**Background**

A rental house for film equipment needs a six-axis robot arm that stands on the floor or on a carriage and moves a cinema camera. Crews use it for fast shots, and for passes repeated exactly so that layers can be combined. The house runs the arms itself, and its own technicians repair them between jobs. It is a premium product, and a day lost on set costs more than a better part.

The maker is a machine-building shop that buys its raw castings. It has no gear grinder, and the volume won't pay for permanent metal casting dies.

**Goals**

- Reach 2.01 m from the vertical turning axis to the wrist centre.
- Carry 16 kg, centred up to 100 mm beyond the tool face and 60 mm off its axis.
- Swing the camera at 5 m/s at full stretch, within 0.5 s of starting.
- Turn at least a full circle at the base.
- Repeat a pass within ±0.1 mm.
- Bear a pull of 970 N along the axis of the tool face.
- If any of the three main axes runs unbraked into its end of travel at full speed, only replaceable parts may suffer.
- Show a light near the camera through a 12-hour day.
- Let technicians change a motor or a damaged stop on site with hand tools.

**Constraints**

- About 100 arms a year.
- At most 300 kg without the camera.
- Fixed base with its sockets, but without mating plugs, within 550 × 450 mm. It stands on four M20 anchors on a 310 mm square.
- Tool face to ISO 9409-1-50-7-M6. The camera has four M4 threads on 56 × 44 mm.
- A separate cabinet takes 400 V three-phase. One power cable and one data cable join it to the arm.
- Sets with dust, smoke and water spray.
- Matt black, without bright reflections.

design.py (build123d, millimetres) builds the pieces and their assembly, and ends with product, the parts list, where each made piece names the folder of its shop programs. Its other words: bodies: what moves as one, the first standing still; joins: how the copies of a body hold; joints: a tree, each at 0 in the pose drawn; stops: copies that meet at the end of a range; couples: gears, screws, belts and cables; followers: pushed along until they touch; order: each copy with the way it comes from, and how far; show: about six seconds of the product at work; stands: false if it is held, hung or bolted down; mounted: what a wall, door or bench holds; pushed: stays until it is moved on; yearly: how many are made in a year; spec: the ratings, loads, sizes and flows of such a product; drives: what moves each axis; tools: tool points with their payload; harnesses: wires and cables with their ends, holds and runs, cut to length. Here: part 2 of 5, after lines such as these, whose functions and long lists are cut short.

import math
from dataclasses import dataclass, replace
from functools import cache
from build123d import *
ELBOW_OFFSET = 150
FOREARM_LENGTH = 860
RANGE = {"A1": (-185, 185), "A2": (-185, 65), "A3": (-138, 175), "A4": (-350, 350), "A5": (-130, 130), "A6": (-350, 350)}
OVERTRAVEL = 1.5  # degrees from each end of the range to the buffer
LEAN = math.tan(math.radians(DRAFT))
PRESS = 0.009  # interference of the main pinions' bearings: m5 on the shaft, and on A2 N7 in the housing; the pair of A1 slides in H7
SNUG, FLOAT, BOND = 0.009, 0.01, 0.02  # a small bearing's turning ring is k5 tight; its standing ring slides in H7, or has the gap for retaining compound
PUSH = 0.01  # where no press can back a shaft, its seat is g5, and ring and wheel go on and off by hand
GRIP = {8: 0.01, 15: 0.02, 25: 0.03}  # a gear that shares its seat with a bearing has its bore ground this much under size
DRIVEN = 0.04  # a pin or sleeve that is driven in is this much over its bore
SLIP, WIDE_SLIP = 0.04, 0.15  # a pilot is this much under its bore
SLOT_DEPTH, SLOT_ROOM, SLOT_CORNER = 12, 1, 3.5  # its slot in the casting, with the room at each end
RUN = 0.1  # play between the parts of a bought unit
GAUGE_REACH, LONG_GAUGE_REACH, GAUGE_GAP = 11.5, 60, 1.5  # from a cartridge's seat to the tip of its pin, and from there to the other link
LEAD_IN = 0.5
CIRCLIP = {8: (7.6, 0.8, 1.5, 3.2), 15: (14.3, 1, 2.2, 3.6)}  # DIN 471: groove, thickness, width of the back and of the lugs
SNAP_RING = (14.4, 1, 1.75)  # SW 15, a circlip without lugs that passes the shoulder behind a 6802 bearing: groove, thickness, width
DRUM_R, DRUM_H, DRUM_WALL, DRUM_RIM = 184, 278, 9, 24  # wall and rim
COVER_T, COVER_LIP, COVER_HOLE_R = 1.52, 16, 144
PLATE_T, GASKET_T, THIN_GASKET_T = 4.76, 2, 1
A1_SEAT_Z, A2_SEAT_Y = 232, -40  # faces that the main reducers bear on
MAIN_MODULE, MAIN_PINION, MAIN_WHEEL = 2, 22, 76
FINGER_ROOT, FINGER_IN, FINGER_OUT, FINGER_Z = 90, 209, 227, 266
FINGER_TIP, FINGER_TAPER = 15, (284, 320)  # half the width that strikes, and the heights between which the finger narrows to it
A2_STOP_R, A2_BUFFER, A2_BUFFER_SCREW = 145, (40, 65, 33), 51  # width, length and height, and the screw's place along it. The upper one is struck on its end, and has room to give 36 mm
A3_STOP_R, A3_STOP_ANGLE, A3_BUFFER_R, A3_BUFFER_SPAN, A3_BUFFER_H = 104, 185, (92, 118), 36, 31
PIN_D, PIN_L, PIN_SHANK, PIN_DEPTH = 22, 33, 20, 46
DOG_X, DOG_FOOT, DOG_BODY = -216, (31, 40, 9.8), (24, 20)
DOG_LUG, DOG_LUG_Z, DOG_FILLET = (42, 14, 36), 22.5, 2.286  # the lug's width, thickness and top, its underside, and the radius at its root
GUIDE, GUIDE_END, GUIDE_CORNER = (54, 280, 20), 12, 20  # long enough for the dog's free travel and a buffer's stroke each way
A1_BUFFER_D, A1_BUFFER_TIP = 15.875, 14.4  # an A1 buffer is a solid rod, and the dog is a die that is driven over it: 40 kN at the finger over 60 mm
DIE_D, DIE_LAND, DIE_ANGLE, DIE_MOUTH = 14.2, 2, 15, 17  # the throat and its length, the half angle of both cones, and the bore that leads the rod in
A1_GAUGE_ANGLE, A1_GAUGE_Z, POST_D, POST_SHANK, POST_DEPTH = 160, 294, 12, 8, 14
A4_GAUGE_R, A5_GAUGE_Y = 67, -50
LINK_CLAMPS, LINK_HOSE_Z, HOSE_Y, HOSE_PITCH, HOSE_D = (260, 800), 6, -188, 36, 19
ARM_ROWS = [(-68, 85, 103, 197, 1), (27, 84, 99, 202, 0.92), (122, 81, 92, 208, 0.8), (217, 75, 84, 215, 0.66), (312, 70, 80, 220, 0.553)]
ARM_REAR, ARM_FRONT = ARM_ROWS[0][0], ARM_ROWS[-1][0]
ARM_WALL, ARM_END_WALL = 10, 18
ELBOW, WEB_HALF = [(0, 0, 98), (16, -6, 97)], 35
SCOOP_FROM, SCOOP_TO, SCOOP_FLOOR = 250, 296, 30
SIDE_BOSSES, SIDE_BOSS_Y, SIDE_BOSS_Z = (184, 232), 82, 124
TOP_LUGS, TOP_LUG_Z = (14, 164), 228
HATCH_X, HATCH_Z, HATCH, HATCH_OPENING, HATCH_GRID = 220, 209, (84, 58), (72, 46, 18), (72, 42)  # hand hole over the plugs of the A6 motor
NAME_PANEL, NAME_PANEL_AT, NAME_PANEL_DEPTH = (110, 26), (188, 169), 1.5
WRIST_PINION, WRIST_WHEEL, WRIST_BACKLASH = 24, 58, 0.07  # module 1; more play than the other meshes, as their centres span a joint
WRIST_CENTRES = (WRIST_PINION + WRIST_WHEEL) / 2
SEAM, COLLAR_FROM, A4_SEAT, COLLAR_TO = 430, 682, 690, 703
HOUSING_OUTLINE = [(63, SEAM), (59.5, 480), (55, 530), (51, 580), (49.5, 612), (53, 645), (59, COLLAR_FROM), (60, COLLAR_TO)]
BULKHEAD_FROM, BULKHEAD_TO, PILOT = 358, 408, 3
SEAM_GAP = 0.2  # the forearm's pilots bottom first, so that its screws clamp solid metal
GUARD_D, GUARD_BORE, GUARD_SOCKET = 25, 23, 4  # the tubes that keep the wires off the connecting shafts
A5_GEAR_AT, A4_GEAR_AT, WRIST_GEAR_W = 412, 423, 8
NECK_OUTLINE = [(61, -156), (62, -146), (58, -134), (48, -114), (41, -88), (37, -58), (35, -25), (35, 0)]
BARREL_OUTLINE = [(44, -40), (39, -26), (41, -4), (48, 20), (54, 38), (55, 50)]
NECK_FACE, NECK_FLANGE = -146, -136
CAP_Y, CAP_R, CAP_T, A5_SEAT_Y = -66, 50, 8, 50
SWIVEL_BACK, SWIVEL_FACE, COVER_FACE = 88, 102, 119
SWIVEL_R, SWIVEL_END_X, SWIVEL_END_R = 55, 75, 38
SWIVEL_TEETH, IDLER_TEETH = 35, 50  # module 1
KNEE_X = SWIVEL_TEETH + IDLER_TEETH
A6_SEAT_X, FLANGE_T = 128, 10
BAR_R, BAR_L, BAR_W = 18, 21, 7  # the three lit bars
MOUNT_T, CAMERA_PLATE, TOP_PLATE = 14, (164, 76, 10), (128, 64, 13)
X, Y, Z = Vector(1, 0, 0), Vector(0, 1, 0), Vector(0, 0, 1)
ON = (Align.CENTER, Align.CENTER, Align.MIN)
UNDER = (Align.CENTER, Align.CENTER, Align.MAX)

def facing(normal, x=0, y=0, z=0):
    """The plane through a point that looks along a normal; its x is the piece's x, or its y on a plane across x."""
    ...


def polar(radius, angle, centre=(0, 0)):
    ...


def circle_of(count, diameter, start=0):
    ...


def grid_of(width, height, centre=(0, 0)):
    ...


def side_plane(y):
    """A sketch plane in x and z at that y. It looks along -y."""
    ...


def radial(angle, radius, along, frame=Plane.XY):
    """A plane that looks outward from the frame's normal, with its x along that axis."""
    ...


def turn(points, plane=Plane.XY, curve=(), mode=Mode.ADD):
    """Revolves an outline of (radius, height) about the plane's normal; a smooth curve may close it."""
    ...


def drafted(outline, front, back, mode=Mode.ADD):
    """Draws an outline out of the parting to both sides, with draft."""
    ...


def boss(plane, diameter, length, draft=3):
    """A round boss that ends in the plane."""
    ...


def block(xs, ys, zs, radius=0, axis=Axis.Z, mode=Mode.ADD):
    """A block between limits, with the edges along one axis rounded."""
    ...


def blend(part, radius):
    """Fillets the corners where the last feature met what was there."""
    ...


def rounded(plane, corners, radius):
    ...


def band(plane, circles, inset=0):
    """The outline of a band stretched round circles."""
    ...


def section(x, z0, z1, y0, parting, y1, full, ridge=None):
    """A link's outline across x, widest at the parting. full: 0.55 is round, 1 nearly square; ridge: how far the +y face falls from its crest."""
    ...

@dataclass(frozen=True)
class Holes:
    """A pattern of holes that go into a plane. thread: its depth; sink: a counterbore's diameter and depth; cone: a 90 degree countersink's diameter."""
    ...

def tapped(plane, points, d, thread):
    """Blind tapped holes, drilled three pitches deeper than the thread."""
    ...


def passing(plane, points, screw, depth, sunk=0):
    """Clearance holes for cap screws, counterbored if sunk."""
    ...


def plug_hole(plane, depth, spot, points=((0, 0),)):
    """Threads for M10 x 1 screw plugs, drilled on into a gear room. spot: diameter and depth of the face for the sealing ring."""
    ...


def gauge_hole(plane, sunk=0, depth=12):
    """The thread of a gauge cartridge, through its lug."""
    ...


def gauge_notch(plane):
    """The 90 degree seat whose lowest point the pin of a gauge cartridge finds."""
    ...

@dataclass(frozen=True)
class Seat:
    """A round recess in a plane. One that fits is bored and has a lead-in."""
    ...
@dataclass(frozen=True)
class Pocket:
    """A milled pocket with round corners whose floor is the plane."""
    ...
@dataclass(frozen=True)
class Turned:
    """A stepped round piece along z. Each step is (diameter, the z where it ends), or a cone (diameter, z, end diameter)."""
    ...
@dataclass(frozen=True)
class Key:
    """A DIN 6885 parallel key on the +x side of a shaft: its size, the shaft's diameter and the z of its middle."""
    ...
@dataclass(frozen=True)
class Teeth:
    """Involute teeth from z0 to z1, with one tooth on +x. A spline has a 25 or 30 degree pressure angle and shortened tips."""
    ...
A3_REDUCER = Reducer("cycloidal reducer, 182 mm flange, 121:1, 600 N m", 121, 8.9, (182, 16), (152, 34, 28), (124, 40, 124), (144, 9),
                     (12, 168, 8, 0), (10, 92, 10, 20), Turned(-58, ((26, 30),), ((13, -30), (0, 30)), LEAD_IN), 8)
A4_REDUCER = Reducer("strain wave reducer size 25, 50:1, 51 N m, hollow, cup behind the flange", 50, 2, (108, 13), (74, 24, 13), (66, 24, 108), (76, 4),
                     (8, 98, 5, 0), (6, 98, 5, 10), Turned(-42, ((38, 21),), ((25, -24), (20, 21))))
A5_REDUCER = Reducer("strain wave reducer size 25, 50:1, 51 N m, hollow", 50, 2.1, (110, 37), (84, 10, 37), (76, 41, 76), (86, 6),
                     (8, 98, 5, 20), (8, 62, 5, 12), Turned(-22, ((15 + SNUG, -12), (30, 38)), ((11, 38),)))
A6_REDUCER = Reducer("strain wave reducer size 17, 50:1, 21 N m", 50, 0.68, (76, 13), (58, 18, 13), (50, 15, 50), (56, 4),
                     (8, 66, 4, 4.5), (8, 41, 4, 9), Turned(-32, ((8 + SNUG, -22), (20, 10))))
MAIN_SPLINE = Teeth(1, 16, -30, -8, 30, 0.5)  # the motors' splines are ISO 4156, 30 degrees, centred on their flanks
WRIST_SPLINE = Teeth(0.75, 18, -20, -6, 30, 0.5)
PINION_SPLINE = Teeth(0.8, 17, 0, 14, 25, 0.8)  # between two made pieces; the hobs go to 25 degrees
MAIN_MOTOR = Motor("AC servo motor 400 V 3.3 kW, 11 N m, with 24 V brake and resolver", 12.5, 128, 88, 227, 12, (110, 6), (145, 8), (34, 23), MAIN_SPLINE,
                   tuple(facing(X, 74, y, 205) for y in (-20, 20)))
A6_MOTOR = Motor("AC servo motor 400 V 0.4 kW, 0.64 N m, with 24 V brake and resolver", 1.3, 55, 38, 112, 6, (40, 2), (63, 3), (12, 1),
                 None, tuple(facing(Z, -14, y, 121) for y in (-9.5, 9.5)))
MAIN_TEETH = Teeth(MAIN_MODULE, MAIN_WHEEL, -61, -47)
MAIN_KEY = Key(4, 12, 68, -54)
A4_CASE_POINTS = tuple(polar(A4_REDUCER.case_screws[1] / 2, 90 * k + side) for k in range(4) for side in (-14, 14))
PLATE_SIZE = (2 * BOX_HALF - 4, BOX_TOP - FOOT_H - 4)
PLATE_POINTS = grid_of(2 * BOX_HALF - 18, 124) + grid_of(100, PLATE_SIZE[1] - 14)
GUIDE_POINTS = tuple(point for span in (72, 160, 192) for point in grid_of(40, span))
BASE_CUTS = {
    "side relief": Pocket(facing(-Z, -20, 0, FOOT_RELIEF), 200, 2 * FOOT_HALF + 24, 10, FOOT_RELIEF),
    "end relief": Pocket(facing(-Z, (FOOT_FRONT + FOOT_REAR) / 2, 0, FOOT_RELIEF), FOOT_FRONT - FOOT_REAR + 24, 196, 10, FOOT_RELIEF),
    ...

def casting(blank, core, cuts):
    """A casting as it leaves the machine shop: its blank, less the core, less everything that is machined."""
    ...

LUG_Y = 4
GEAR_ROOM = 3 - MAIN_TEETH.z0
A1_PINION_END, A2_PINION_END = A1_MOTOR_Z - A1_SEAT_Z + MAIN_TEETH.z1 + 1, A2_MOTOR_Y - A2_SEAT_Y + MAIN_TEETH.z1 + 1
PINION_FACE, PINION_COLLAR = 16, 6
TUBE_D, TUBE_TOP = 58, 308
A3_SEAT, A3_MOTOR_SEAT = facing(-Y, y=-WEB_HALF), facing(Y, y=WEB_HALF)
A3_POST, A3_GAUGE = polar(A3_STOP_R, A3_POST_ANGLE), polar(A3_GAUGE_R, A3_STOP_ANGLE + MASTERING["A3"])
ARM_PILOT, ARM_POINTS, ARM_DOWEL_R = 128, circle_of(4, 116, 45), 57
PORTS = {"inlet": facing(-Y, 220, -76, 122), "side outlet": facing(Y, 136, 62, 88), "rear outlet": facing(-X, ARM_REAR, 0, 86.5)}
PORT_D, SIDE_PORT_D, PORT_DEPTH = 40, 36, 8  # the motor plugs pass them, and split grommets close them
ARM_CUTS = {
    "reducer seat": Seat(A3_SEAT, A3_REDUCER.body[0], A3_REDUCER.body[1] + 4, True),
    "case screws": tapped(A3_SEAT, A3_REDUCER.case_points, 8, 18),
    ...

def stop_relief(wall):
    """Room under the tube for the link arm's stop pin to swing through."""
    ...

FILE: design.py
@cache
def arm_blank():
    with BuildPart() as blank:
        tube = loft([section(x, z0, z1, -half, 0, half, full) for x, half, z0, z1, full in ARM_ROWS])
        with BuildPart(mode=Mode.SUBTRACT):  # the sunk panel for the maker's name
            extrude(rounded(side_plane(SIDE_BOSS_Y), grid_of(*NAME_PANEL, NAME_PANEL_AT), 3), 20, taper=3)
            add(Pos(0, -NAME_PANEL_DEPTH) * tube, mode=Mode.SUBTRACT)
        parting = side_plane(0)
        drafted(rounded(parting, [(60, 0), (150, 0), (194, 120), (-56, 120), (-56, 60)], 8), WEB_HALF - 3, WEB_HALF - 3)
        blend(blank, 10)
        stop_relief(0)
        drafted(band(parting, ELBOW), WEB_HALF, WEB_HALF - 3)
        loft([band(side_plane(y), ELBOW, inset) for y, inset in ((WEB_HALF - 3, (WEB_HALF - 3) * LEAN), (WEB_HALF, 3.5))])
        drafted(rounded(parting, [(120, -3), (158, -3), (158, 10), (120, 10)], 4), WEB_HALF - 1, 6)
        loft([band(side_plane(y), ELBOW, inset) for y, inset in ((WEB_HALF - 16, 14), (WEB_HALF + 1, 8))], mode=Mode.SUBTRACT)
        boss(A3_MOTOR_SEAT, 142, 17, 18)
        drafted(band(parting, [(*A3_GAUGE, 11), (A3_GAUGE[0], A3_GAUGE[1] + 26, 15)]), WEB_HALF, LUG_Y)
        boss(facing(-Y, A3_POST[0], -WEB_HALF, A3_POST[1]), PIN_SHANK + 16, 5)
        for x in SIDE_BOSSES:
            boss(facing(Y, x, SIDE_BOSS_Y, SIDE_BOSS_Z), 20, 30, 8)
        boss(ARM_CUTS["earth screw"].plane, 17, 14, 8)
        boss(PORTS["inlet"].offset(2), PORT_D + 9, 56, 2)
        boss(PORTS["side outlet"].offset(2), SIDE_PORT_D + 8, 50, 2)
        boss(PORTS["rear outlet"], PORT_D + 9, 28, 2)
        for x in TOP_LUGS:
            drafted(rounded(parting, [(x - 14, 190), (x + 30, 190), (x + 10, TOP_LUG_Z), (x - 11, TOP_LUG_Z)], 3), 11, 11)
    return blank.part


@cache
def arm_core():
    """The hollow of the tube and the web, and the room of the A3 reducer."""
    with BuildPart() as core:
        loft([section(x, z0 + ARM_WALL, z1 - ARM_WALL, ARM_WALL - half, 0, half - ARM_WALL, full) for x, half, z0, z1, full in ARM_ROWS])
        stop_relief(ARM_WALL - 2)
        block((ARM_REAR - 5, ARM_REAR + ARM_END_WALL), (-90, 90), (90, 210), mode=Mode.SUBTRACT)
        block((SCOOP_TO, ARM_FRONT + 5), (-90, 90), (70, 230), mode=Mode.SUBTRACT)
        for y, z in grid_of(100, 92):  # metal behind the scoops
            block((SCOOP_FROM - 7, ARM_FRONT), (y - 26, y + 26), (ELBOW_OFFSET + z - 25, ELBOW_OFFSET + z + 25), 6, Axis.X, Mode.SUBTRACT)
        for half_y, half_z in ((56, 19), (22, 50)):
            block((SCOOP_TO - 5, ARM_FRONT + 10), (-half_y, half_y), (ELBOW_OFFSET - half_z, ELBOW_OFFSET + half_z), 8, Axis.X)
        block((SCOOP_TO - 30, ARM_FRONT + 10), (-30, 30), (ELBOW_OFFSET - 22, ELBOW_OFFSET + 22))
        extrude(rounded(side_plane(0), [(112, 16), (140, 16), (178, 122), (50, 122)], 6), 20, both=True)
        Holes(A3_SEAT, (A3_POST,), PIN_SHANK + 18, 2 * WEB_HALF).cut()  # metal round the stop pin, and under the hatch
        block((HATCH_X - 50, HATCH_X + 50), (-42, 42), (HATCH_Z - 15, HATCH_Z + 10), mode=Mode.SUBTRACT)
        extrude(rounded(side_plane(0), grid_of(56, 24, (ARM_REAR - 2, PORTS["rear outlet"].origin.Z)), 3), 8, both=True)
        extrude(rounded(side_plane(0), [(-50, 68), (-14, 96), (30, 104), (30, 130), (-50, 130)], 3), 19, both=True)
        extrude(rounded(side_plane(0), [(-58, 92), (-44, 92), (-44, 118), (-58, 106)], 2), 13, both=True)  # these two ease the plugs' way to the rear outlet
        extrude(rounded(side_plane(13), [(-52, 66), (-22, 80), (6, 100), (-52, 100)], 2), 20)
        body = A3_REDUCER.body[0] / 2 - 3
        turn([(0, 10), (body, 10), (body, -A3_REDUCER.body[1] - 1), (20, -A3_REDUCER.body[1] - 1), (20, -2 * WEB_HALF - 10), (0, -2 * WEB_HALF - 10)], A3_SEAT)
    return core.part


def make_arm_housing():
    return casting(arm_blank(), arm_core(), ARM_CUTS)


SEAM_PILOT, TIE_POINTS = 118, tuple(polar(52, a) for a in (20, 160, 200, 340))
SEAM_DOWELS = ((-50, 0), (50, 0))  # they set the centres of the A4 and A5 gears within 0.025; the pilot only leads the halves together
PINION_SEAL, A4_SHAFT_SEAL, A6_SHAFT_SEAL = (15, 24, 7), (28, 35, 5), (8, 22, 7)  # shaft, bore, width; they close the room of the input spurs
KEEPER_POINTS, KEEPER_D, KEEPER_T = ((0, 23.5), (0, -23.5)), 15, 0.8  # washers that hold in the pinions' bearings, against the shaft springs, and that of the A4 shaft
KEEPER_SINK = 2  # in the wrist housing they lie level with the outer ring
A4_NOTCH_X = NECK_OUTLINE[0][1] + 1
A4_GAUGE_Z = FOREARM_LENGTH + A4_NOTCH_X - GAUGE_GAP - GAUGE_REACH
HOUSING_CUTS = {
    "forearm pilot": Seat(facing(-Z, z=SEAM), SEAM_PILOT, PILOT, True),
    "bearing seat": Seat(facing(-Z, z=SEAM + PILOT), 37 - PRESS, 9, True),
    "shaft hole": Seat(facing(-Z, z=SEAM + PILOT + 9), A4_SHAFT_SEAL[1], 12, True),
    "keeper threads": replace(tapped(facing(-Z, z=SEAM + PILOT), KEEPER_POINTS, 3, KEEPER_SINK + 7), sink=(KEEPER_D + 1, KEEPER_SINK)),
    "tie screws": tapped(facing(-Z, z=SEAM + PILOT), TIE_POINTS, 8, 19),
    "reducer seat": Seat(facing(Z, z=COLLAR_TO), A4_REDUCER.flange[0], COLLAR_TO - A4_SEAT, True),
    "cup seat": Seat(facing(Z, z=A4_SEAT), A4_REDUCER.body[0], A4_REDUCER.body[1] + 1, True),
    "forearm dowel": Holes(facing(-Z, *SEAM_DOWELS[0], SEAM + PILOT), ((0, 0),), 6, 9, reamed=True),
    "dowel slot": Pocket(facing(-Z, *SEAM_DOWELS[1], SEAM + PILOT + 9), 6 + 2 * SLOT_ROOM, 6 + FLOAT, 2.6, 9),  # the second dowel only clocks the housing
    "A4 gauge": gauge_hole(facing(-Z, 0, -A4_GAUGE_R, A4_GAUGE_Z)),
    "case screws": passing(facing(Z, z=A4_SEAT), A4_CASE_POINTS, 5, A4_SEAT - COLLAR_FROM + 1),
    **{f"pocket {k + 1}": Pocket(radial(90 * k, 42, COLLAR_FROM - 19), 38, 56, 7, 22) for k in range(4)},
}


@cache
def housing_blank():
    with BuildPart() as blank:
        turn([(0, COLLAR_TO), (0, SEAM)], curve=HOUSING_OUTLINE)
        drafted(rounded(Plane.YZ, grid_of(24, 10, (3 - A4_GAUGE_R, A4_GAUGE_Z + 5)), 2), 8, 8)  # holds the gauge of A4
    return blank.part


@cache
def housing_core():
    with BuildPart() as core:
        turn([(0, SEAM - 10), (14, SEAM - 10), (14, SEAM + 20), (38, SEAM + 20), (42, SEAM + 24), (42, 470), (45, 490), (38, 600), (33, 640), (33, COLLAR_TO + 10), (0, COLLAR_TO + 10)])
    return core.part


def make_wrist_housing():
    return casting(housing_blank(), housing_core(), HOUSING_CUTS)


A5_SEAT, CAP_SEAT = facing(Y, y=A5_SEAT_Y), facing(-Y, y=CAP_Y)
NECK_AXIS, CAP_POINTS = facing(X), circle_of(4, 80)
SLEEVE_D, BODY_PLUGS = 54, plug_hole(facing(-Z, z=-49), 21, (19, 2), ((0, 18), (0, -4)))

BODY_CUTS = {
    "A4 reducer seat": Seat(facing(-X, NECK_OUTLINE[0][1]), A4_REDUCER.hub[2] + SLIP, NECK_FACE - NECK_OUTLINE[0][1], True),
    "sleeve flange": Seat(facing(-X, NECK_FACE), 63, 5),
    "sleeve seat": Seat(facing(-X, NECK_FACE + 5), SLEEVE_D, 28, True),
    "A4 screws": passing(facing(-X, NECK_FACE), A4_REDUCER.hub_points, 5, NECK_FLANGE - NECK_FACE + 1),
    **{f"pocket {k + 1}": Pocket(radial(30 + 60 * k, 43, NECK_FLANGE + 16, NECK_AXIS), 32, 26, 5, 22) for k in range(6)},
    "A5 reducer seat": Seat(A5_SEAT, A5_REDUCER.body[0], A5_REDUCER.body[1] + 1, True),
    "A5 case screws": tapped(A5_SEAT, A5_REDUCER.case_points, 5, 10),
    "cap seat": Seat(CAP_SEAT, SLEEVE_D, 22, True),
    "cap screws": tapped(CAP_SEAT, CAP_POINTS, 5, 12),
    "grease plugs": BODY_PLUGS,
    "A4 notch": gauge_notch(facing(-X, A4_NOTCH_X, -A4_GAUGE_R)),
    "A5 notch": gauge_notch(facing(X, CAP_R, A5_GAUGE_Y)),
    **{f"notch {k + 1}": Pocket(radial(45 + 90 * k, 40, -44, facing(Y)), 28, 40, 5, 14) for k in range(4)},
}


@cache
def body_blank():
    with BuildPart() as blank:
        turn([(0, 0), (0, NECK_OUTLINE[0][1])], Plane((0, 0, 0), Z, X), NECK_OUTLINE)
        turn([(0, A5_SEAT_Y), (0, CAP_Y), (CAP_R, CAP_Y), (CAP_R, -42)], facing(Y), BARREL_OUTLINE)
        blend(blank, 10)
        drafted(rounded(Plane.XY, grid_of(12, 20, (A4_NOTCH_X + 6, 3 - A4_GAUGE_R)), 2), 7, 7)  # carries the notch of A4
        for place in BODY_PLUGS.places():
            boss(place, 17, 14)
    return blank.part


@cache
def body_core():
    with BuildPart() as core:
        turn([(0, -166), (24, -166), (24, -118), (28.5, -114), (28.5, -20), (26, 0), (0, 0)], Plane((0, 0, 0), Z, X))
        turn([(0, CAP_Y - 10), (24, CAP_Y - 10), (24, -48), (30, -44), (30, A5_SEAT_Y + 10), (0, A5_SEAT_Y + 10)], facing(Y))
    return core.part


def make_wrist_body():
    return casting(body_blank(), body_core(), BODY_CUTS)


TEARDROP = [(0, 0, SWIVEL_R), (SWIVEL_END_X, 0, SWIVEL_END_R)]
GEAR_FACE, A6_SEAT = facing(Y, y=SWIVEL_FACE), facing(X, A6_SEAT_X)
COVER_POINTS = ((50, -37), (50, 37))
SHROUD_POINTS = grid_of(83, 49, (KNEE_X / 2, 0)) + grid_of(43, 49, (KNEE_X / 2, 0))
KNEE_BORE, A5_GAUGE_X = 32, CAP_R + GAUGE_GAP + GAUGE_REACH
SWIVEL_CUTS = {
    "A5 pilot": Seat(facing(-Y, y=SWIVEL_BACK), A5_REDUCER.hub[0] + SLIP, 3, True),
    "A5 screws": passing(GEAR_FACE, A5_REDUCER.hub_points, 5, SWIVEL_FACE - SWIVEL_BACK, 5.5),
    "bearing seat": Holes(GEAR_FACE, ((0, 0),), 14, SWIVEL_FACE - SWIVEL_BACK),
    "bearing bore": Seat(GEAR_FACE, 16 + FLOAT, 6.5, True),
    "stud hole": Holes(GEAR_FACE, ((KNEE_X / 2, 0),), 6, SWIVEL_FACE - SWIVEL_BACK, reamed=True),
    "sleeve hole": Holes(facing(Y, KNEE_X, SWIVEL_FACE), ((0, 0),), KNEE_BORE - 2, SWIVEL_FACE + 16),
    "sleeve seat": Seat(facing(Y, KNEE_X, SWIVEL_FACE), KNEE_BORE, SWIVEL_FACE - 23, True),
    "cover screws": passing(facing(-Y, y=SWIVEL_BACK), COVER_POINTS, 5, SWIVEL_FACE - SWIVEL_BACK, 5.5),
    "shroud screws": tapped(GEAR_FACE, SHROUD_POINTS, 3, 6.5),
    "A6 reducer seat": Seat(A6_SEAT, A6_REDUCER.body[0], A6_REDUCER.body[1] + 1, True),
    "mitre room": Holes(A6_SEAT, ((0, 0),), KNEE_BORE, A6_SEAT_X - KNEE_X),
    "A6 case screws": tapped(A6_SEAT, A6_REDUCER.case_points, 4, 9),
    "sleeve screw": Holes(facing(Z, KNEE_X, 50, 30), ((0, 0),), 5, 15, 15),
    "train plugs": Holes(GEAR_FACE, ((58, -17), (58, 17)), 5, SWIVEL_FACE - SWIVEL_BACK, SWIVEL_FACE - SWIVEL_BACK),
    "grease plug": plug_hole(facing(-Y, KNEE_X + 2, -35), 20, (19, 2)),
    "A5 gauge": gauge_hole(facing(X, A5_GAUGE_X, A5_GAUGE_Y)),
}


@cache
def swivel_blank():
    with BuildPart() as blank:
        extrude(band(side_plane(SWIVEL_FACE), TEARDROP), SWIVEL_FACE - SWIVEL_BACK)
        edge = SWIVEL_BACK + 60 * LEAN
        extrude(rounded(Plane.YZ, [(edge, -60), (SWIVEL_BACK, 0), (edge, 60), (80, 60), (80, -60)], 0), 130, both=True, mode=Mode.SUBTRACT)
        for y, half in ((0, 24), (30, 27), (60, 31), (SWIVEL_BACK + 2, 32)):
            with BuildSketch(facing(Y, KNEE_X, y)):
                Ellipse(24.5, half)
        loft()
        blend(blank, 2.5)
        turn([(38, A6_SEAT_X), (0, A6_SEAT_X), (0, KNEE_X - 26)], Plane((0, 0, 0), -Y, X), [(6, KNEE_X - 26), (19, KNEE_X - 18), (26.5, KNEE_X), (34, 100), (38, 112)])
        boss(SWIVEL_CUTS["grease plug"].plane, 17, 16)
        x, y = A5_GAUGE_X, A5_GAUGE_Y  # holds the gauge of A5
        drafted(rounded(Plane.XY, [(x - 7, y - 8), (x, y - 8), (x, y + 10), (x + 11, y + 16), (x + 11, -10), (x, -10), (x, -24), (x - 7, y + 12)], 1.5), 7, 7)
    return blank.part


@cache
def swivel_core():
    with BuildPart() as core:
        turn([(0, -12), (12, -12), (12, SWIVEL_FACE + 10), (0, SWIVEL_FACE + 10)], facing(Y, KNEE_X))
        turn([(0, KNEE_X), (11, KNEE_X), (11, 112), (26, 112), (26, A6_SEAT_X + 10), (0, A6_SEAT_X + 10)], facing(X))
    return core.part


def make_swivel_housing():
    return casting(swivel_blank(), swivel_core(), SWIVEL_CUTS)


# ---------------------------------------------------------------- turned pieces


@dataclass(frozen=True)
class Round:
    """A turned piece and what is cut into it afterwards."""
    blank: Turned
    teeth: tuple = ()
    keyseats: tuple = ()
    keyway: Key = None
    hubs: tuple = ()  # splined holes: the spline, from, to
    cuts: dict = None

    def part(self):
        with BuildPart() as part:
            self.blank.revolve()
            for teeth in self.teeth:
                teeth.cut()
            for key in self.keyseats:
                key.cut_seat()
            if self.keyway:
                self.keyway.cut_way(self.blank.start, self.blank.end)
            for spline, z0, z1 in self.hubs:
                spline.cut_hub(z0, z1)
            for feature in (self.cuts or {}).values():
                feature.cut()
        return part.part


def main_pinion(end):
    """It hangs from the motor's flange at z = 0."""
    teeth, mouth = Teeth(MAIN_MODULE, MAIN_PINION, -end, PINION_FACE - end), MAIN_SPLINE.z1
    blank = Turned(-end, ((teeth.tip, teeth.z1), (33, teeth.z1 + PINION_COLLAR), (25 + PRESS, mouth)), ((0, mouth - 28), (MAIN_SPLINE.hub_bore, mouth)), LEAD_IN)
    return Round(blank, (teeth,), hubs=((MAIN_SPLINE, mouth - 24, mouth),))


def wrist_pinion(wheel_at):
    """Spline, neck, track of the seal, groove of the circlip that takes the shaft spring's push, seat of two 6802 bearings, collar and teeth."""
    teeth = Teeth(1, WRIST_PINION, wheel_at - 0.5, wheel_at + WRIST_GEAR_W + 0.5, play=WRIST_BACKLASH)
    spline = replace(PINION_SPLINE, z0=PINION_TIP, z1=PINION_TIP + PINION_SPLINE.z1)
    groove = (15 + SNUG, PINION_BEARINGS[1] - SNAP_RING[1] - RUN), (SNAP_RING[0], PINION_BEARINGS[1])
    return Round(Turned(PINION_TIP, ((spline.tip, spline.z1), (11.4, PINION_TRACK), *groove, (15 + SNUG, BULKHEAD_TO), (17.6, teeth.z0), (teeth.tip, teeth.z1))), (teeth, spline))


def wrist_teeth(z):
    return Teeth(1, WRIST_WHEEL, z, z + WRIST_GEAR_W, play=WRIST_BACKLASH)


def clip_groove(shaft, z, side=1):
    """Two steps of a shaft: a push seat, and the groove of a circlip that lies on that side of z."""
    low, high = sorted((z, z + side * (CIRCLIP[shaft][1] + 0.1)))
    return (shaft - PUSH, low), (CIRCLIP[shaft][0], high)


# Places inside the wrist
PINION_BEARINGS = (BULKHEAD_TO - 5, BULKHEAD_TO - 35)
PINION_TRACK, A6_SEAL_AT, A4_SEAL_AT = BULKHEAD_FROM + GUARD_SOCKET, BULKHEAD_TO - 14.5, SEAM + 13
PINION_TIP, SHAFT_BAR, SOCKET_DEPTH, SPRING_L = PINION_TRACK - 24, 9.525, 16, 16
COUPLING_AT, COUPLING_D, COUPLING_HUB = BULKHEAD_FROM + 4, 20, 10  # a jaw coupling of size 9, three hubs long
BIG_BACK, SMALL_BACK, SMALL_FRONT = 38, 21, 10.8  # the rings and shoulders that back the mitre gears, and a small one's front face, from their apex
SHIM_T, BIG_SHIM, SMALL_SHIM = 0.5, (15.05, 18), (8.05, 10)  # each mitre's shim is picked from 0.1 to 0.9, in steps of 0.02, to its marked mounting distance, and tried before any ring is bonded
TRAIN_BEARING_Y, TRAIN_Y, TRAIN_W, TRAIN_CLIP_Y, TRAIN_END = 96, 103, 6, 108, 109.8
TRAIN_HUB_Y = TRAIN_BEARING_Y + 5 + SHIM_T
LINK_SHAFT_FROM, LINK_SHAFT_TO = ARM_REAR + 7, PINION_TIP + SOCKET_DEPTH
SPRING_FROM = ARM_REAR - WRIST_SPLINE.z0
A4_GEAR_KEY, A4_INPUT_KEY = Key(2, 6, 25, A4_GEAR_AT + 8), Key(3, 14, 25, A4_SEAT - 33)  # the tubes' walls are too thin for the keys of solid shafts
A5_GEAR_KEY, A5_MITRE_KEY = Key(2, 6, 15, A5_GEAR_AT + WRIST_GEAR_W / 2), Key(2, 6, 15, FOREARM_LENGTH - 33)
COUPLING_KEY, A6_MITRE_KEY = Key(2, 6, 8, COUPLING_AT + 2.5 * COUPLING_HUB), Key(2, 6, 8, FOREARM_LENGTH - 16)
CROSS_KEY, KNEE_KEY, TRAIN_KEY = Key(2, 6, 8, -16), Key(2, 6, 8, 16), Key(2, 6, 8, (TRAIN_HUB_Y + TRAIN_CLIP_Y) / 2)
PINION_POINTS = ((0, WRIST_CENTRES), (0, -WRIST_CENTRES))
STEADY_AT, STEADY_L = 615, 12.7  # the bush that keeps the A6 shaft from whirling
A5_TUBE, STEADY_PIN, STEADY_PIN_TIP = (17.462, 11.112), (2, 4), 5  # it is bedded in compound and held between two pins, which are pressed in onto a mandrel of that radius
STEADY_PINS = Holes(radial(0, A5_TUBE[0] / 2, STEADY_AT + STEADY_L / 2), circle_of(2, STEADY_L + STEADY_PIN[0] + RUN), STEADY_PIN[0], STEADY_PIN[1], reamed=True)
SHELF_FLAT, SHELF_X, SHELF_SCREW_Z, ARM_CLAMP_X, ARM_HOSE_Z = -63, 345, 156, 292, 153
SHELF_SCREWS = (-11, 11)
FOREARM_PLUGS = {"drain": 0, "filler": 230, "coupling port": 0}  # degrees round from the underside; the port lets a key reach the coupling's screw, and shows a leak
SHELF_SEAT = radial(-90, -SHELF_FLAT, SHELF_X)
FLANGE_POINTS = circle_of(8, 50)  # ISO 9409-1-50-7-M6: the pin hole, then seven threads

A1_PINION, A2_PINION = main_pinion(A1_PINION_END), main_pinion(A2_PINION_END)
CENTRE_GEAR = Round(Turned(MAIN_TEETH.z0, ((MAIN_TEETH.tip, MAIN_TEETH.z1),), ((MAIN_KEY.shaft, MAIN_TEETH.z1),), LEAD_IN), (MAIN_TEETH,), keyway=MAIN_KEY)
BEARING_TOP, TUBE_SEAL_D = PINION_FACE + PINION_COLLAR + 20.6 - A2_PINION_END, 56
SPACER_L = A1_PINION_END + BEARING_TOP - PINION_FACE - PINION_COLLAR - 2 * 15
PINION_SPACER = Round(Turned(0, ((31, SPACER_L),), ((25.4, SPACER_L),)))
WRIST_SPACER = Round(Turned(PINION_BEARINGS[1] + 5, ((17.8, PINION_BEARINGS[0]),), ((15.1, PINION_BEARINGS[0]),), 0.2))
BEARING_SPACER = Round(Turned(BEARING_TOP, ((51.8, -MAIN_MOTOR.spigot[1] - 0.3),), ((46, -MAIN_MOTOR.spigot[1] - 0.3),)))  # the motor's spigot keeps the pinion's bearing in
LINER_D, BEAD_D, BEAD_ROOM, BEAD_Z = 50.9, 51.7, 52.5, TUBE_TOP - 5  # the liner's bead springs into the tube's counterbore, and keeps it from dropping
CABLE_TUBE = Round(Turned(180, ((TUBE_SEAL_D, A1_SEAT_Z + GEAR_ROOM - 1), (TUBE_D + 2 * DRIVEN, TUBE_TOP)), ((50.8, BEAD_Z), (BEAD_ROOM, TUBE_TOP)), LEAD_IN))
TUBE_LINER = Round(Turned(174, ((TUBE_SEAL_D, 180), (LINER_D, BEAD_Z + 0.4), (BEAD_D, BEAD_Z + 1), (BEAD_D, TUBE_TOP, LINER_D), (LINER_D, TUBE_TOP + 7)),
                          ((52, 180, 46), (46, TUBE_TOP + 1), (46, TUBE_TOP + 7, 48.5)), LEAD_IN))  # greased; keeps the cables off steel and iron
STOP_PIN = Round(Turned(-PIN_DEPTH, ((PIN_SHANK + 0.03, 0), (PIN_D, PIN_L)), edge=0.4))
GAUGE_POST = Round(Turned(-POST_DEPTH, ((POST_SHANK + DRIVEN, 0), (POST_D, 23)), edge=LEAD_IN), cuts={"notch": gauge_notch(facing(X, POST_D / 2, 0, A1_GAUGE_Z - DRUM_H))})
A4_PINION, A5_PINION = wrist_pinion(A4_GEAR_AT), wrist_pinion(A5_GEAR_AT)
A4_TEETH, A5_TEETH = wrist_teeth(A4_GEAR_AT), wrist_teeth(A5_GEAR_AT)
A4_WHEEL = Round(Turned(A4_GEAR_AT, ((A4_TEETH.tip, A4_TEETH.z1), (28.8, SEAM + 5)), ((25 - GRIP[25], SEAM + 5),)), (A4_TEETH,), keyway=A4_GEAR_KEY)
A5_WHEEL = Round(Turned(A5_GEAR_AT, ((A5_TEETH.tip, A5_TEETH.z1),), ((15, A5_TEETH.z1),)), (A5_TEETH,), keyway=A5_GEAR_KEY)
TRAIN_TEETH, IDLER_TEETH_CUT = (Teeth(1, count, TRAIN_Y, TRAIN_Y + TRAIN_W) for count in (SWIVEL_TEETH, IDLER_TEETH))
TRAIN_WHEEL = Round(Turned(TRAIN_HUB_Y, ((12, TRAIN_Y), (TRAIN_TEETH.tip, TRAIN_TEETH.z1)), ((8, TRAIN_CLIP_Y), (16, TRAIN_TEETH.z1))), (TRAIN_TEETH,), keyway=TRAIN_KEY)
IDLER = Round(Turned(TRAIN_Y, ((IDLER_TEETH_CUT.tip, TRAIN_TEETH.z1),), ((16 - SNUG, TRAIN_CLIP_Y), (14.8, TRAIN_TEETH.z1)), 0.2), (IDLER_TEETH_CUT,))
IDLER_STUD = Round(Turned(SWIVEL_FACE - 11, ((6 + 2 * PRESS, SWIVEL_FACE), (10.4, TRAIN_Y), *clip_groove(8, TRAIN_CLIP_Y), (8 - PUSH, TRAIN_END))))
CONNECTING_SHAFT = Round(  # a tube; on its supports it whirls at 13,500 rpm, and runs at 8,700
    Turned(LINK_SHAFT_FROM, ((19.05, LINK_SHAFT_TO),), ((WRIST_SPLINE.hub_bore, SPRING_FROM + SPRING_L), (0, PINION_TIP - 4), (PINION_SPLINE.hub_bore, LINK_SHAFT_TO))),
    hubs=((WRIST_SPLINE, LINK_SHAFT_FROM, LINK_SHAFT_FROM + SOCKET_DEPTH), (PINION_SPLINE, PINION_TIP, LINK_SHAFT_TO)),
    cuts={"bore": Seat(facing(Z, z=LINK_SHAFT_TO), 9.525, LINK_SHAFT_TO - LINK_SHAFT_FROM)})
A4_SHAFT = Round(Turned(A4_GEAR_AT, ((25 + SNUG, SEAM + 12), (A4_SHAFT_SEAL[0], SEAM + 22), (28.575, A4_SEAT - 43), (25 - BOND, A4_SEAT - 25)), ((21 + SLIP, A4_GEAR_AT + 4), (19.05, A4_SEAT - 25))),
                 keyseats=(A4_GEAR_KEY, A4_INPUT_KEY))  # the wheel's grip closes the bearing's bore by 0.03
A5_SHAFT = Round(Turned(A5_GEAR_AT - 2.4, (*clip_groove(15, A5_TEETH.z0, -1), *clip_groove(15, A5_TEETH.z1), (15 - PUSH, A4_GEAR_AT + 5),
                                           (A5_TUBE[0], FOREARM_LENGTH - BIG_BACK - 10), (15 + SNUG, FOREARM_LENGTH - 28)), ((A5_TUBE[1], FOREARM_LENGTH - 28),)),
                 keyseats=(A5_GEAR_KEY, A5_MITRE_KEY), cuts={"pin holes": STEADY_PINS})
A6_SHAFT = Round(Turned(COUPLING_AT + 2 * COUPLING_HUB, ((8 - PUSH, BULKHEAD_TO + 1), (SHAFT_BAR, FOREARM_LENGTH - SMALL_BACK - 3.5), (8 + SNUG, FOREARM_LENGTH - SMALL_FRONT))),
                 keyseats=(COUPLING_KEY, A6_MITRE_KEY))
TRAIN_SEAT = ((SHAFT_BAR, TRAIN_BEARING_Y), *clip_groove(8, TRAIN_CLIP_Y), (8 - PUSH, TRAIN_END))
CROSS_SHAFT = Round(Turned(-SMALL_BACK - 5, ((8 + SNUG, -SMALL_FRONT), *TRAIN_SEAT)), keyseats=(CROSS_KEY, TRAIN_KEY))
KNEE_SHAFT = Round(Turned(SMALL_FRONT, ((8 + SNUG, SMALL_BACK + 5), *TRAIN_SEAT)), keyseats=(KNEE_KEY, TRAIN_KEY))
NECK_SLEEVE = Round(Turned(NECK_FACE, ((62, NECK_FACE + 5), (SLEEVE_D + DRIVEN, NECK_FACE + 28), (34, -BIG_BACK)), ((22, -BIG_BACK - 10), (24 + BOND, -BIG_BACK))))
KNEE_SLEEVE = Round(Turned(SMALL_BACK, ((29, SMALL_BACK + 2), (KNEE_BORE - SLIP, SWIVEL_FACE)), ((16 + BOND, SMALL_BACK + 5), (14, TRAIN_BEARING_Y - 0.5), (16 + FLOAT, SWIVEL_FACE))))
BEARING_CAP = Round(
    Turned(CAP_Y - CAP_T, ((2 * CAP_R - 6, CAP_Y - CAP_T + 3, 2 * CAP_R), (2 * CAP_R, CAP_Y), (SLEEVE_D - SLIP, CAP_Y + 3.7), (SLEEVE_D - 3.2, CAP_Y + 6.3), (SLEEVE_D - SLIP, CAP_Y + 10),
                           (26, -SMALL_BACK)),
           ((0, -SMALL_BACK - 8), (14, -SMALL_BACK - 5), (16 + BOND, -SMALL_BACK))),
    cuts={"screws": passing(facing(-Z, z=CAP_Y - CAP_T), CAP_POINTS, 5, CAP_T, 4)})
TOOL_FLANGE = Round(  # ISO 9409-1-50-7-M6
    Turned(0, ((63, FLANGE_T), (20, FLANGE_T + 2)), ((31.5, 5), (0, FLANGE_T + 2)), LEAD_IN),
    cuts={"screws": passing(facing(-Z), A6_REDUCER.hub_points, 4, FLANGE_T, 4.5),
          "tool threads": Holes(facing(-Z), FLANGE_POINTS[1:], 6, FLANGE_T, FLANGE_T),
          "pin hole": Holes(facing(-Z), FLANGE_POINTS[:1], 6, FLANGE_T, reamed=True)})
CAMERA_MOUNT = Round(
    Turned(-MOUNT_T, ((80, 2 - MOUNT_T), (80, -3, 72), (72, FLANGE_T + 1)), ((30, 0), (63 + WIDE_SLIP, FLANGE_T + 1)), LEAD_IN),
    cuts={"screws": passing(facing(-Z, z=-MOUNT_T), FLANGE_POINTS[1:], 6, MOUNT_T),
          "pin hole": Holes(facing(-Z, z=-MOUNT_T), FLANGE_POINTS[:1], 6, MOUNT_T, reamed=True),
          "zero mark": Holes(facing(X, 36, 0, FLANGE_T - 1), ((0, 0),), 1, 1)})  # A6 is mastered by it and the line on its reducer
FOREARM_BACK, FOREARM_FRONT = facing(-Z, z=ARM_FRONT - PILOT), facing(Z, z=SEAM + PILOT)
FOREARM_TUBE = Round(
    Turned(ARM_FRONT - PILOT, ((ARM_PILOT - WIDE_SLIP, ARM_FRONT + SEAM_GAP), (140, ARM_FRONT + 14), (140, SEAM - SEAM_GAP, 126), (SEAM_PILOT - WIDE_SLIP, SEAM + PILOT)),
           ((84, BULKHEAD_FROM), (A6_MOTOR.spigot[0], BULKHEAD_FROM + 3), (21, A6_SEAL_AT), (22 - PRESS, BULKHEAD_TO), (76, SEAM + PILOT)), LEAD_IN),
    cuts={"arm threads": tapped(FOREARM_BACK, ARM_POINTS, 8, 20),
          "tie screw heads": Holes(FOREARM_BACK, TIE_POINTS, 14, 60),
          **{f"shaft way {k + 1}": Seat(facing(-Z, x, y, ARM_FRONT - PILOT), GUARD_D + 2, BULKHEAD_FROM - ARM_FRONT + PILOT) for k, (x, y) in enumerate(PINION_POINTS)},
          **{f"guard seat {k + 1}": Seat(facing(-Z, x, y, BULKHEAD_FROM), GUARD_D + WIDE_SLIP, GUARD_SOCKET) for k, (x, y) in enumerate(PINION_POINTS)},
          **{f"seal seat {k + 1}": Seat(facing(-Z, x, y, PINION_TRACK), PINION_SEAL[1], PINION_SEAL[2] + 1, True) for k, (x, y) in enumerate(PINION_POINTS)},
          "rear dowel": Holes(FOREARM_BACK, ((ARM_DOWEL_R, 0),), 6, 9, reamed=True),
          "front dowels": Holes(FOREARM_FRONT, SEAM_DOWELS, 6, 9, reamed=True),
          **{name: plug_hole(radial(FOREARM_PLUGS[name], 65, BULKHEAD_TO + 7), 29, (15, 3)) for name in ("drain", "filler")},
          "coupling port": plug_hole(radial(FOREARM_PLUGS["coupling port"], 67, COUPLING_KEY.z), 63, (15, 3.5), ((0, 4.5),)),
          "tie screws": passing(FOREARM_FRONT, TIE_POINTS, 8, SEAM - ARM_FRONT + 2 * PILOT - 60),
          **{f"pinion room {k + 1}": Seat(facing(Z, x, y, SEAM + PILOT), 29, SEAM + PILOT - BULKHEAD_TO) for k, (x, y) in enumerate(PINION_POINTS)},
          "pinion holes": Holes(facing(Z, z=BULKHEAD_TO), PINION_POINTS, 21.5, BULKHEAD_TO - PINION_TRACK),
          **{f"bearing seat {k + 1}": Seat(facing(Z, x, y, BULKHEAD_TO), 24 + FLOAT, BULKHEAD_TO - PINION_BEARINGS[1], True) for k, (x, y) in enumerate(PINION_POINTS)},
          "motor threads": tapped(facing(-Z, z=BULKHEAD_FROM), A6_MOTOR.points, 3, 8),
          "keeper threads": tapped(facing(Z, z=BULKHEAD_TO), KEEPER_POINTS, 3, 7),
          "bracket flat": Pocket(SHELF_SEAT, 46, 76, 7, 8),
          "bracket threads": Holes(SHELF_SEAT, tuple((x, SHELF_SCREW_Z - ELBOW_OFFSET) for x in SHELF_SCREWS), 5, 17, 14)})


def make_a1_pinion():
    return A1_PINION.part()


def make_a2_pinion():
    return A2_PINION.part()


def make_centre_gear():
    return CENTRE_GEAR.part()


def make_pinion_spacer():
    return PINION_SPACER.part()


def make_bearing_spacer():
    return BEARING_SPACER.part()


def make_wrist_spacer():
    return WRIST_SPACER.part()


def make_cable_tube():
    return CABLE_TUBE.part()


def make_tube_liner():
    return TUBE_LINER.part()


def make_gauge_post():
    return GAUGE_POST.part()


def make_stop_pin():
    return STOP_PIN.part()


def make_a4_pinion():
    return A4_PINION.part()


def make_a5_pinion():
    return A5_PINION.part()


def make_a4_wheel():
    return A4_WHEEL.part()


def make_a5_wheel():
    return A5_WHEEL.part()


def make_train_wheel():
    return TRAIN_WHEEL.part()


def make_idler():
    return IDLER.part()


def make_idler_stud():
    return IDLER_STUD.part()


def make_connecting_shaft():
    return CONNECTING_SHAFT.part()


def make_a4_shaft():
    return A4_SHAFT.part()


def make_a5_shaft():
    return A5_SHAFT.part()


def make_a6_shaft():
    return A6_SHAFT.part()


def make_cross_shaft():
    return CROSS_SHAFT.part()


def make_knee_shaft():
    return KNEE_SHAFT.part()


def make_neck_sleeve():
    return NECK_SLEEVE.part()


def make_knee_sleeve():
    return KNEE_SLEEVE.part()


def make_bearing_cap():
    return BEARING_CAP.part()


def make_tool_flange():
    return TOOL_FLANGE.part()


def make_camera_mount():
    return CAMERA_MOUNT.part()


def make_forearm():
    return FOREARM_TUBE.part()


SPRING_D, SPRING_WIRE, SPRING_FREE = 12, 1.2, 26


def make_shaft_spring():
    """A coil, drawn as its envelope at the fitted length."""
    with BuildPart() as part:
        with BuildSketch():
            Circle(SPRING_D / 2)
            Circle(SPRING_D / 2 - SPRING_WIRE, mode=Mode.SUBTRACT)
        extrude(amount=SPRING_L)
    return part.part


# ---------------------------------------------------------------- milled, sheet, moulded and printed pieces


def plate(length, width, thickness, corner, cuts=None):
    """A plate with round corners that stands on z = 0, with what is cut into it."""
    with BuildPart() as part:
        with BuildSketch():
            RectangleRounded(length, width, corner)
        extrude(amount=thickness)
        for feature in (cuts or {}).values():
            feature.cut()
    return part.part


PAST_HALF_TURN = math.radians(RANGE["A1"][1] + OVERTRAVEL - 180)
PLATE_CORNER = 3
DOG_TRAVEL = round(DOG_LUG[1] / 2 + (FINGER_TIP + (FINGER_OUT - PLATE_CORNER) * math.sin(PAST_HALF_TURN)) / math.cos(PAST_HALF_TURN))
DOG_END, GUIDE_SLOT, DIE_SLOPE = DOG_FOOT[1] / 2, GUIDE[1] - 2 * GUIDE_END, 2 * math.tan(math.radians(DIE_ANGLE))
A1_BUFFER_L = GUIDE_SLOT / 2 - DOG_TRAVEL - DIE_LAND / 2 - (A1_BUFFER_TIP - DIE_D) / DIE_SLOPE  # its nose seats in the die's cone at the end of the dog's free travel
GUIDE_CUTS = {
    "foot slot": Pocket(facing(-Z, z=DOG_FOOT[2] + 0.2), DOG_FOOT[0] + 0.4, GUIDE_SLOT, 3.5, DOG_FOOT[2] + 0.2),  # its ends back the buffers
    "dog slot": Pocket(facing(Z, z=DOG_FOOT[2]), DOG_BODY[0] + 0.6, GUIDE_SLOT, 3.5, GUIDE[2] - DOG_FOOT[2]),
    "lug gate": Pocket(facing(Z, z=-0.5), DOG_LUG[0] + 1, DOG_LUG[1] + 1, 3.5, GUIDE[2] + 0.5),  # the guide goes on over the lug here; the foot is too long to follow
    "screws": passing(facing(Z, z=GUIDE[2]), GUIDE_POINTS, 6, GUIDE[2], 6),
}
GUIDE_ENDS = {f"end screw {k + 1}": passing(facing(Y * side, 0, side * GUIDE[1] / 2, GUIDE[2] / 2), ((0, 0),), 4, GUIDE_END) for k, side in enumerate((-1, 1))}

DIE_SIDES = [facing(Y * side, z=GUIDE[2] / 2) for side in (1, -1)]
DIE_OUTLINE = [(DIE_MOUTH / 2 + LEAD_IN, DOG_END), (DIE_MOUTH / 2, DOG_END - LEAD_IN), (DIE_MOUTH / 2, DIE_LAND / 2 + (DIE_MOUTH - DIE_D) / DIE_SLOPE), (DIE_D / 2, DIE_LAND / 2)]
A1_BUFFER = Round(Turned(0, ((A1_BUFFER_TIP, (A1_BUFFER_D - A1_BUFFER_TIP) / DIE_SLOPE, A1_BUFFER_D), (A1_BUFFER_D, A1_BUFFER_L))),
                  cuts={"thread": tapped(facing(Z, z=A1_BUFFER_L), ((0, 0),), 4, 10)})  # its PTFE film is the die's lubricant
RIG_POINTS, CAMERA_POINTS = grid_of(116, 36), grid_of(56, 44, (8, 0))
CAMERA_PLATE_CUTS = {
    "flange screws": passing(facing(-Z), FLANGE_POINTS[1:], 6, CAMERA_PLATE[2], 6.5),
    "top plate screws": passing(facing(Z, z=CAMERA_PLATE[2]), RIG_POINTS, 5, CAMERA_PLATE[2], 5.5),
    "accessory threads": Holes(facing(Z, z=CAMERA_PLATE[2]), tuple((x, y) for x in (-72, -47, 47, 72) for y in (-28, -9, 9, 28)), 6.35, CAMERA_PLATE[2], CAMERA_PLATE[2]),  # 1/4-20 UNC
}
TOP_PLATE_CUTS = {
    "plate threads": Holes(facing(Z, z=TOP_PLATE[2]), RIG_POINTS, 5, TOP_PLATE[2], TOP_PLATE[2]),
    "camera screws": passing(facing(Z, z=TOP_PLATE[2]), CAMERA_POINTS, 4, TOP_PLATE[2], 5),
}


def make_stop_guide():
    return plate(*GUIDE, GUIDE_CORNER, GUIDE_CUTS | GUIDE_ENDS)


def make_stop_dog():
    """A greased slider with a reducing die that faces both ways. Its lug is wide enough for the finger, which swings inward over the stroke."""
    with BuildPart() as part:
        add(plate(*DOG_FOOT, PLATE_CORNER))
        add(plate(DOG_BODY[0], DOG_FOOT[1], DOG_BODY[1], PLATE_CORNER))
        Box(DOG_BODY[0], DOG_LUG[1], DOG_LUG_Z, align=ON)
        fillet(part.edges().filter_by(Axis.X).sort_by_distance((0, 0, DOG_BODY[1]))[:2], DOG_FILLET)
        with BuildSketch(Plane.XY.offset(DOG_LUG_Z)):
            RectangleRounded(*DOG_LUG[:2], PLATE_CORNER)
        extrude(amount=DOG_LUG[2] - DOG_LUG_Z)
        for side in DIE_SIDES:
            turn([(0, DOG_END), *DIE_OUTLINE, (DIE_D / 2, 0), (0, 0)], side, mode=Mode.SUBTRACT)
    return part.part


A2_BUFFER_HOLE = passing(facing(Z, z=A2_BUFFER[2]), ((0, A2_BUFFER_SCREW),), 8, A2_BUFFER[2], 20)


def make_a1_buffer():
    return A1_BUFFER.part()


def make_a2_buffer():
    """The end that is far from its screw is at y = 0."""
    with BuildPart() as part:
        with BuildSketch():
            RectangleRounded(*A2_BUFFER[:2], 3, align=(Align.CENTER, Align.MIN))
        extrude(amount=A2_BUFFER[2], taper=0.6)
        A2_BUFFER_HOLE.cut()
    return part.part


def make_a3_buffer():
    """An arc about the A3 axis that grips the arm housing's pin; its hollow ends take the link arm's pin."""
    struck = 180 - (RANGE["A3"][1] - RANGE["A3"][0]) / 2 - OVERTRAVEL
    with BuildPart() as part:
        with BuildSketch():
            Circle(A3_BUFFER_R[1])
            Circle(A3_BUFFER_R[0], mode=Mode.SUBTRACT)
            Polygon((0, 0), *(polar(2 * A3_STOP_R, side * A3_BUFFER_SPAN / 2) for side in (-1, 1)), align=None, mode=Mode.INTERSECT)
            with Locations(*(polar(A3_STOP_R, side * struck) for side in (-1, 1))):
                Circle(PIN_D / 2, mode=Mode.SUBTRACT)
            with Locations((A3_STOP_R, 0)):
                Circle(PIN_D / 2 - 0.3, mode=Mode.SUBTRACT)
        extrude(amount=A3_BUFFER_H)
    return part.part


BUSH_D, BUSH_H, BUSH_SLIT, BUSH_HOLES = 46.4, 16, 6, ((-10.5, 21.5), (12, HOSE_D))  # x and diameter for the motor wires' conduit, and for the data cables'


def make_conduit_bush():
    """Closes the top of the liner and grips the ends of both conduits, which are pushed in through its slits."""
    with BuildPart() as part:
        with BuildSketch():
            Circle(BUSH_D / 2)
            for x, diameter in BUSH_HOLES:
                with Locations((x, 0)):
                    Circle(diameter / 2, mode=Mode.SUBTRACT)
                with Locations((2 * x, 0)):
                    Rectangle(diameter, BUSH_SLIT, mode=Mode.SUBTRACT)
        extrude(amount=BUSH_H)
    return part.part


def make_camera_plate():
    return plate(*CAMERA_PLATE, PLATE_CORNER, CAMERA_PLATE_CUTS)


def make_top_plate():
    return plate(*TOP_PLATE, PLATE_CORNER, TOP_PLATE_CUTS)


COVER_H, COVER_ROOM, COVER_EDGE = COVER_FACE - SWIVEL_FACE, 14, 8
BARS = [Plane((*polar(BAR_R, 120 * k), COVER_ROOM), (*polar(1, 120 * k + 90), 0), Z) for k in range(3)]
BOARD_T, DIFFUSER_T = 1.6, 3
SHROUD, SHROUD_ROOM, SHROUD_PLAY = (130, 60, 8.7, 28), 7.5, 0.9
LIGHT_PORT, LIGHT_PORT_Y = (30, 12), (-47, -53)  # the notch to the light's switch and charging socket, and where its plug sits
SWIVEL_COVER_CUTS = {
    "light room": Seat(facing(-Z), 94, COVER_ROOM),
    "shroud room": Pocket(facing(-Z, KNEE_X / 2, 0, 10), SHROUD[0] + 1.4, SHROUD[1] + 1.4, SHROUD[3] + 0.7, 10),
    "port": Pocket(facing(-Z, 0, sum(LIGHT_PORT_Y) / 2, LIGHT_PORT[1]), LIGHT_PORT[0], 22, 5, LIGHT_PORT[1]),
    **{f"bar {k + 1}": Pocket(plane, BAR_L, BAR_W, 2, COVER_H - COVER_ROOM) for k, plane in enumerate(BARS)},
    "threads": tapped(facing(-Z), COVER_POINTS, 5, 9),
}


def make_swivel_cover():
    with BuildPart() as part:
        extrude(band(Plane.XY, TEARDROP), COVER_H)
        fillet(part.edges().group_by(Axis.Z)[-1], COVER_EDGE)
        for feature in SWIVEL_COVER_CUTS.values():
            feature.cut()
    return part.part


TRAIN_ROOMS = [(x, 0, teeth.tip / 2 + SHROUD_PLAY) for x, teeth in ((0, TRAIN_TEETH), (KNEE_X / 2, IDLER_TEETH_CUT), (KNEE_X, TRAIN_TEETH))]
SHROUD_CUTS = {**{f"gear room {k + 1}": Seat(facing(-Z, x, y), 2 * radius, SHROUD_ROOM) for k, (x, y, radius) in enumerate(TRAIN_ROOMS)},
               "screws": passing(facing(Z, z=SHROUD[2]), SHROUD_POINTS, 3, SHROUD[2], 3.2)}


def make_cover_gasket():
    """It lies under both the shroud and the cover."""
    with BuildPart() as part:
        extrude(band(Plane.XY, TEARDROP), THIN_GASKET_T)
        for feature in (*SHROUD_CUTS.values(), passing(facing(-Z), COVER_POINTS, 5, THIN_GASKET_T)):
            feature.cut()
    return part.part


def make_gear_shroud():
    """Keeps the grease of the three spur gears in, and off the light's board and cell."""
    with BuildPart() as part:
        with Locations((KNEE_X / 2, 0)):
            add(plate(*SHROUD))
        for feature in SHROUD_CUTS.values():
            feature.cut()
    return part.part


def make_diffuser():
    with BuildPart() as part:
        with Locations((0, 0, COVER_ROOM)):
            Cylinder(26, DIFFUSER_T, align=UNDER)
        with BuildSketch(*BARS):
            RectangleRounded(BAR_L - 0.4, BAR_W - 0.4, 1.9)
        extrude(amount=COVER_H - COVER_ROOM)
        with BuildSketch(*[plane.offset(-DIFFUSER_T) for plane in BARS]):  # room for the lamps
            RectangleRounded(BAR_L - 4, BAR_W, 1)
        extrude(amount=1.8, mode=Mode.SUBTRACT)
    return part.part


LIGHT_BOARD, LIGHT_CELL, LIGHT_CELL_X = (88, 88, BOARD_T, 40), (17, 36, 8), -33.2
RESOLVER_BOARD, RESOLVER_BOARD_AT = (120, 90, BOARD_T, 3), (28, -14)
STANDOFF_GRID = (110, 80)
RESOLVER_SOCKETS = [*((x, y) for y in (-34, -7) for x in (-32, -5, 22)), (48, -20)]


def make_light_board():
    return plate(*LIGHT_BOARD)


def make_resolver_board():
    return plate(*RESOLVER_BOARD, {"screws": Holes(facing(Z, z=BOARD_T), grid_of(*STANDOFF_GRID), 3.2, BOARD_T)})


BOARD_BOX, BOARD_BOX_WALL, BOARD_BOX_FLANGE = (123, 93, 40), 3, (131, 120, 7)  # inside
BOARD_BOX_POINTS, BOARD_BOX_HOLE = grid_of(76, 110), 21  # the plugs pass the holes, and split grommets close them


def box_flange(thickness):
    return plate(*BOARD_BOX_FLANGE[:2], thickness, 6, {"window": Pocket(Plane.XY, *BOARD_BOX[:2], 3, thickness), "screws": passing(facing(-Z), BOARD_BOX_POINTS, 4, thickness)})


def make_box_gasket():
    return box_flange(THIN_GASKET_T)


def make_board_box():
    """Seals the resolver board off from the base, which is open to the floor and drains there."""
    (length, width, depth), wall = BOARD_BOX, BOARD_BOX_WALL
    with BuildPart() as part:
        add(plate(length + 2 * wall, width + 2 * wall, depth + wall, 3 + wall, {"room": Pocket(Plane.XY, length, width, 3, depth)}))
        add(box_flange(BOARD_BOX_FLANGE[2]))
        Holes(facing(Z, z=depth + wall), RESOLVER_SOCKETS, BOARD_BOX_HOLE, wall).cut()
    return part.part


COVER_R, COVER_BEND = DRUM_R + 1.5, 2


def make_base_cover():
    """Spun, with z = 0 on its inside and the lip standing on +z."""
    with BuildPart() as part:
        with BuildSketch(Plane.XZ) as wall:
            Polygon((COVER_HOLE_R, 0), (COVER_HOLE_R, -COVER_T), (COVER_R + COVER_T, -COVER_T), (COVER_R + COVER_T, COVER_LIP), (COVER_R, COVER_LIP), (COVER_R, 0), align=None)
            for corner, radius in (((COVER_R + COVER_T, -COVER_T), COVER_BEND + COVER_T), ((COVER_R, 0), COVER_BEND)):
                fillet(wall.vertices().sort_by_distance(corner)[0], radius)
        revolve(axis=Axis.Z)
        for holes in BASE_COVER_HOLES.values():
            holes.cut()
    return part.part


BASE_COVER_HOLES = {"screws": passing(facing(-Z, z=-COVER_T), BASE_CUTS["cover screws"].points, 5, COVER_T),
                    "gauge post": Holes(facing(-Z, z=-COVER_T), BASE_CUTS["gauge post"].points, POST_D + 1, COVER_T)}
MOTOR_SOCKET_AT, MOTOR_SOCKET_WINDOW, MOTOR_SOCKET_GRID, DATA_SOCKET_AT, EARTH_AT = (-76, 10), (35, 82), (32, 103), (60, 64), (-20, 68)  # cut-out and holes of a size 16B housing
PLATE_TOP, PANEL_CORNER, LOCK_WASHER_T = facing(Z, z=PLATE_T), 6, 0.8
CONNECTOR_THREADS = {
    "motor socket": Holes(PLATE_TOP, grid_of(*MOTOR_SOCKET_GRID, MOTOR_SOCKET_AT), 4, PLATE_T, PLATE_T),
    "data socket": Holes(PLATE_TOP, (DATA_SOCKET_AT,), 20, PLATE_T, PLATE_T, fine=1.5),
    "board box": Holes(PLATE_TOP, tuple((x + RESOLVER_BOARD_AT[0], y + RESOLVER_BOARD_AT[1]) for x, y in BOARD_BOX_POINTS), 4, PLATE_T, PLATE_T),
    "standoffs": Holes(PLATE_TOP, grid_of(*STANDOFF_GRID, RESOLVER_BOARD_AT), 3, PLATE_T, PLATE_T),
}
CONNECTOR_HOLES = {"screws": passing(PLATE_TOP, PLATE_POINTS, 5, PLATE_T), "earth bolt": passing(PLATE_TOP, (EARTH_AT,), 8, PLATE_T)}
CONNECTOR_WINDOW = Pocket(facing(Z, *MOTOR_SOCKET_AT), *MOTOR_SOCKET_WINDOW, 3, PLATE_T)
GASKET_WINDOW = Pocket(Plane.XY, PLATE_SIZE[0] - 28, PLATE_SIZE[1] - 28, 8, GASKET_T)


def make_connector_plate():
    return plate(*PLATE_SIZE, PLATE_T, PANEL_CORNER, {"window": CONNECTOR_WINDOW, **CONNECTOR_HOLES, **CONNECTOR_THREADS})


def make_connector_gasket():
    return plate(*PLATE_SIZE, GASKET_T, PANEL_CORNER, {"window": GASKET_WINDOW, "screws": CONNECTOR_HOLES["screws"]})
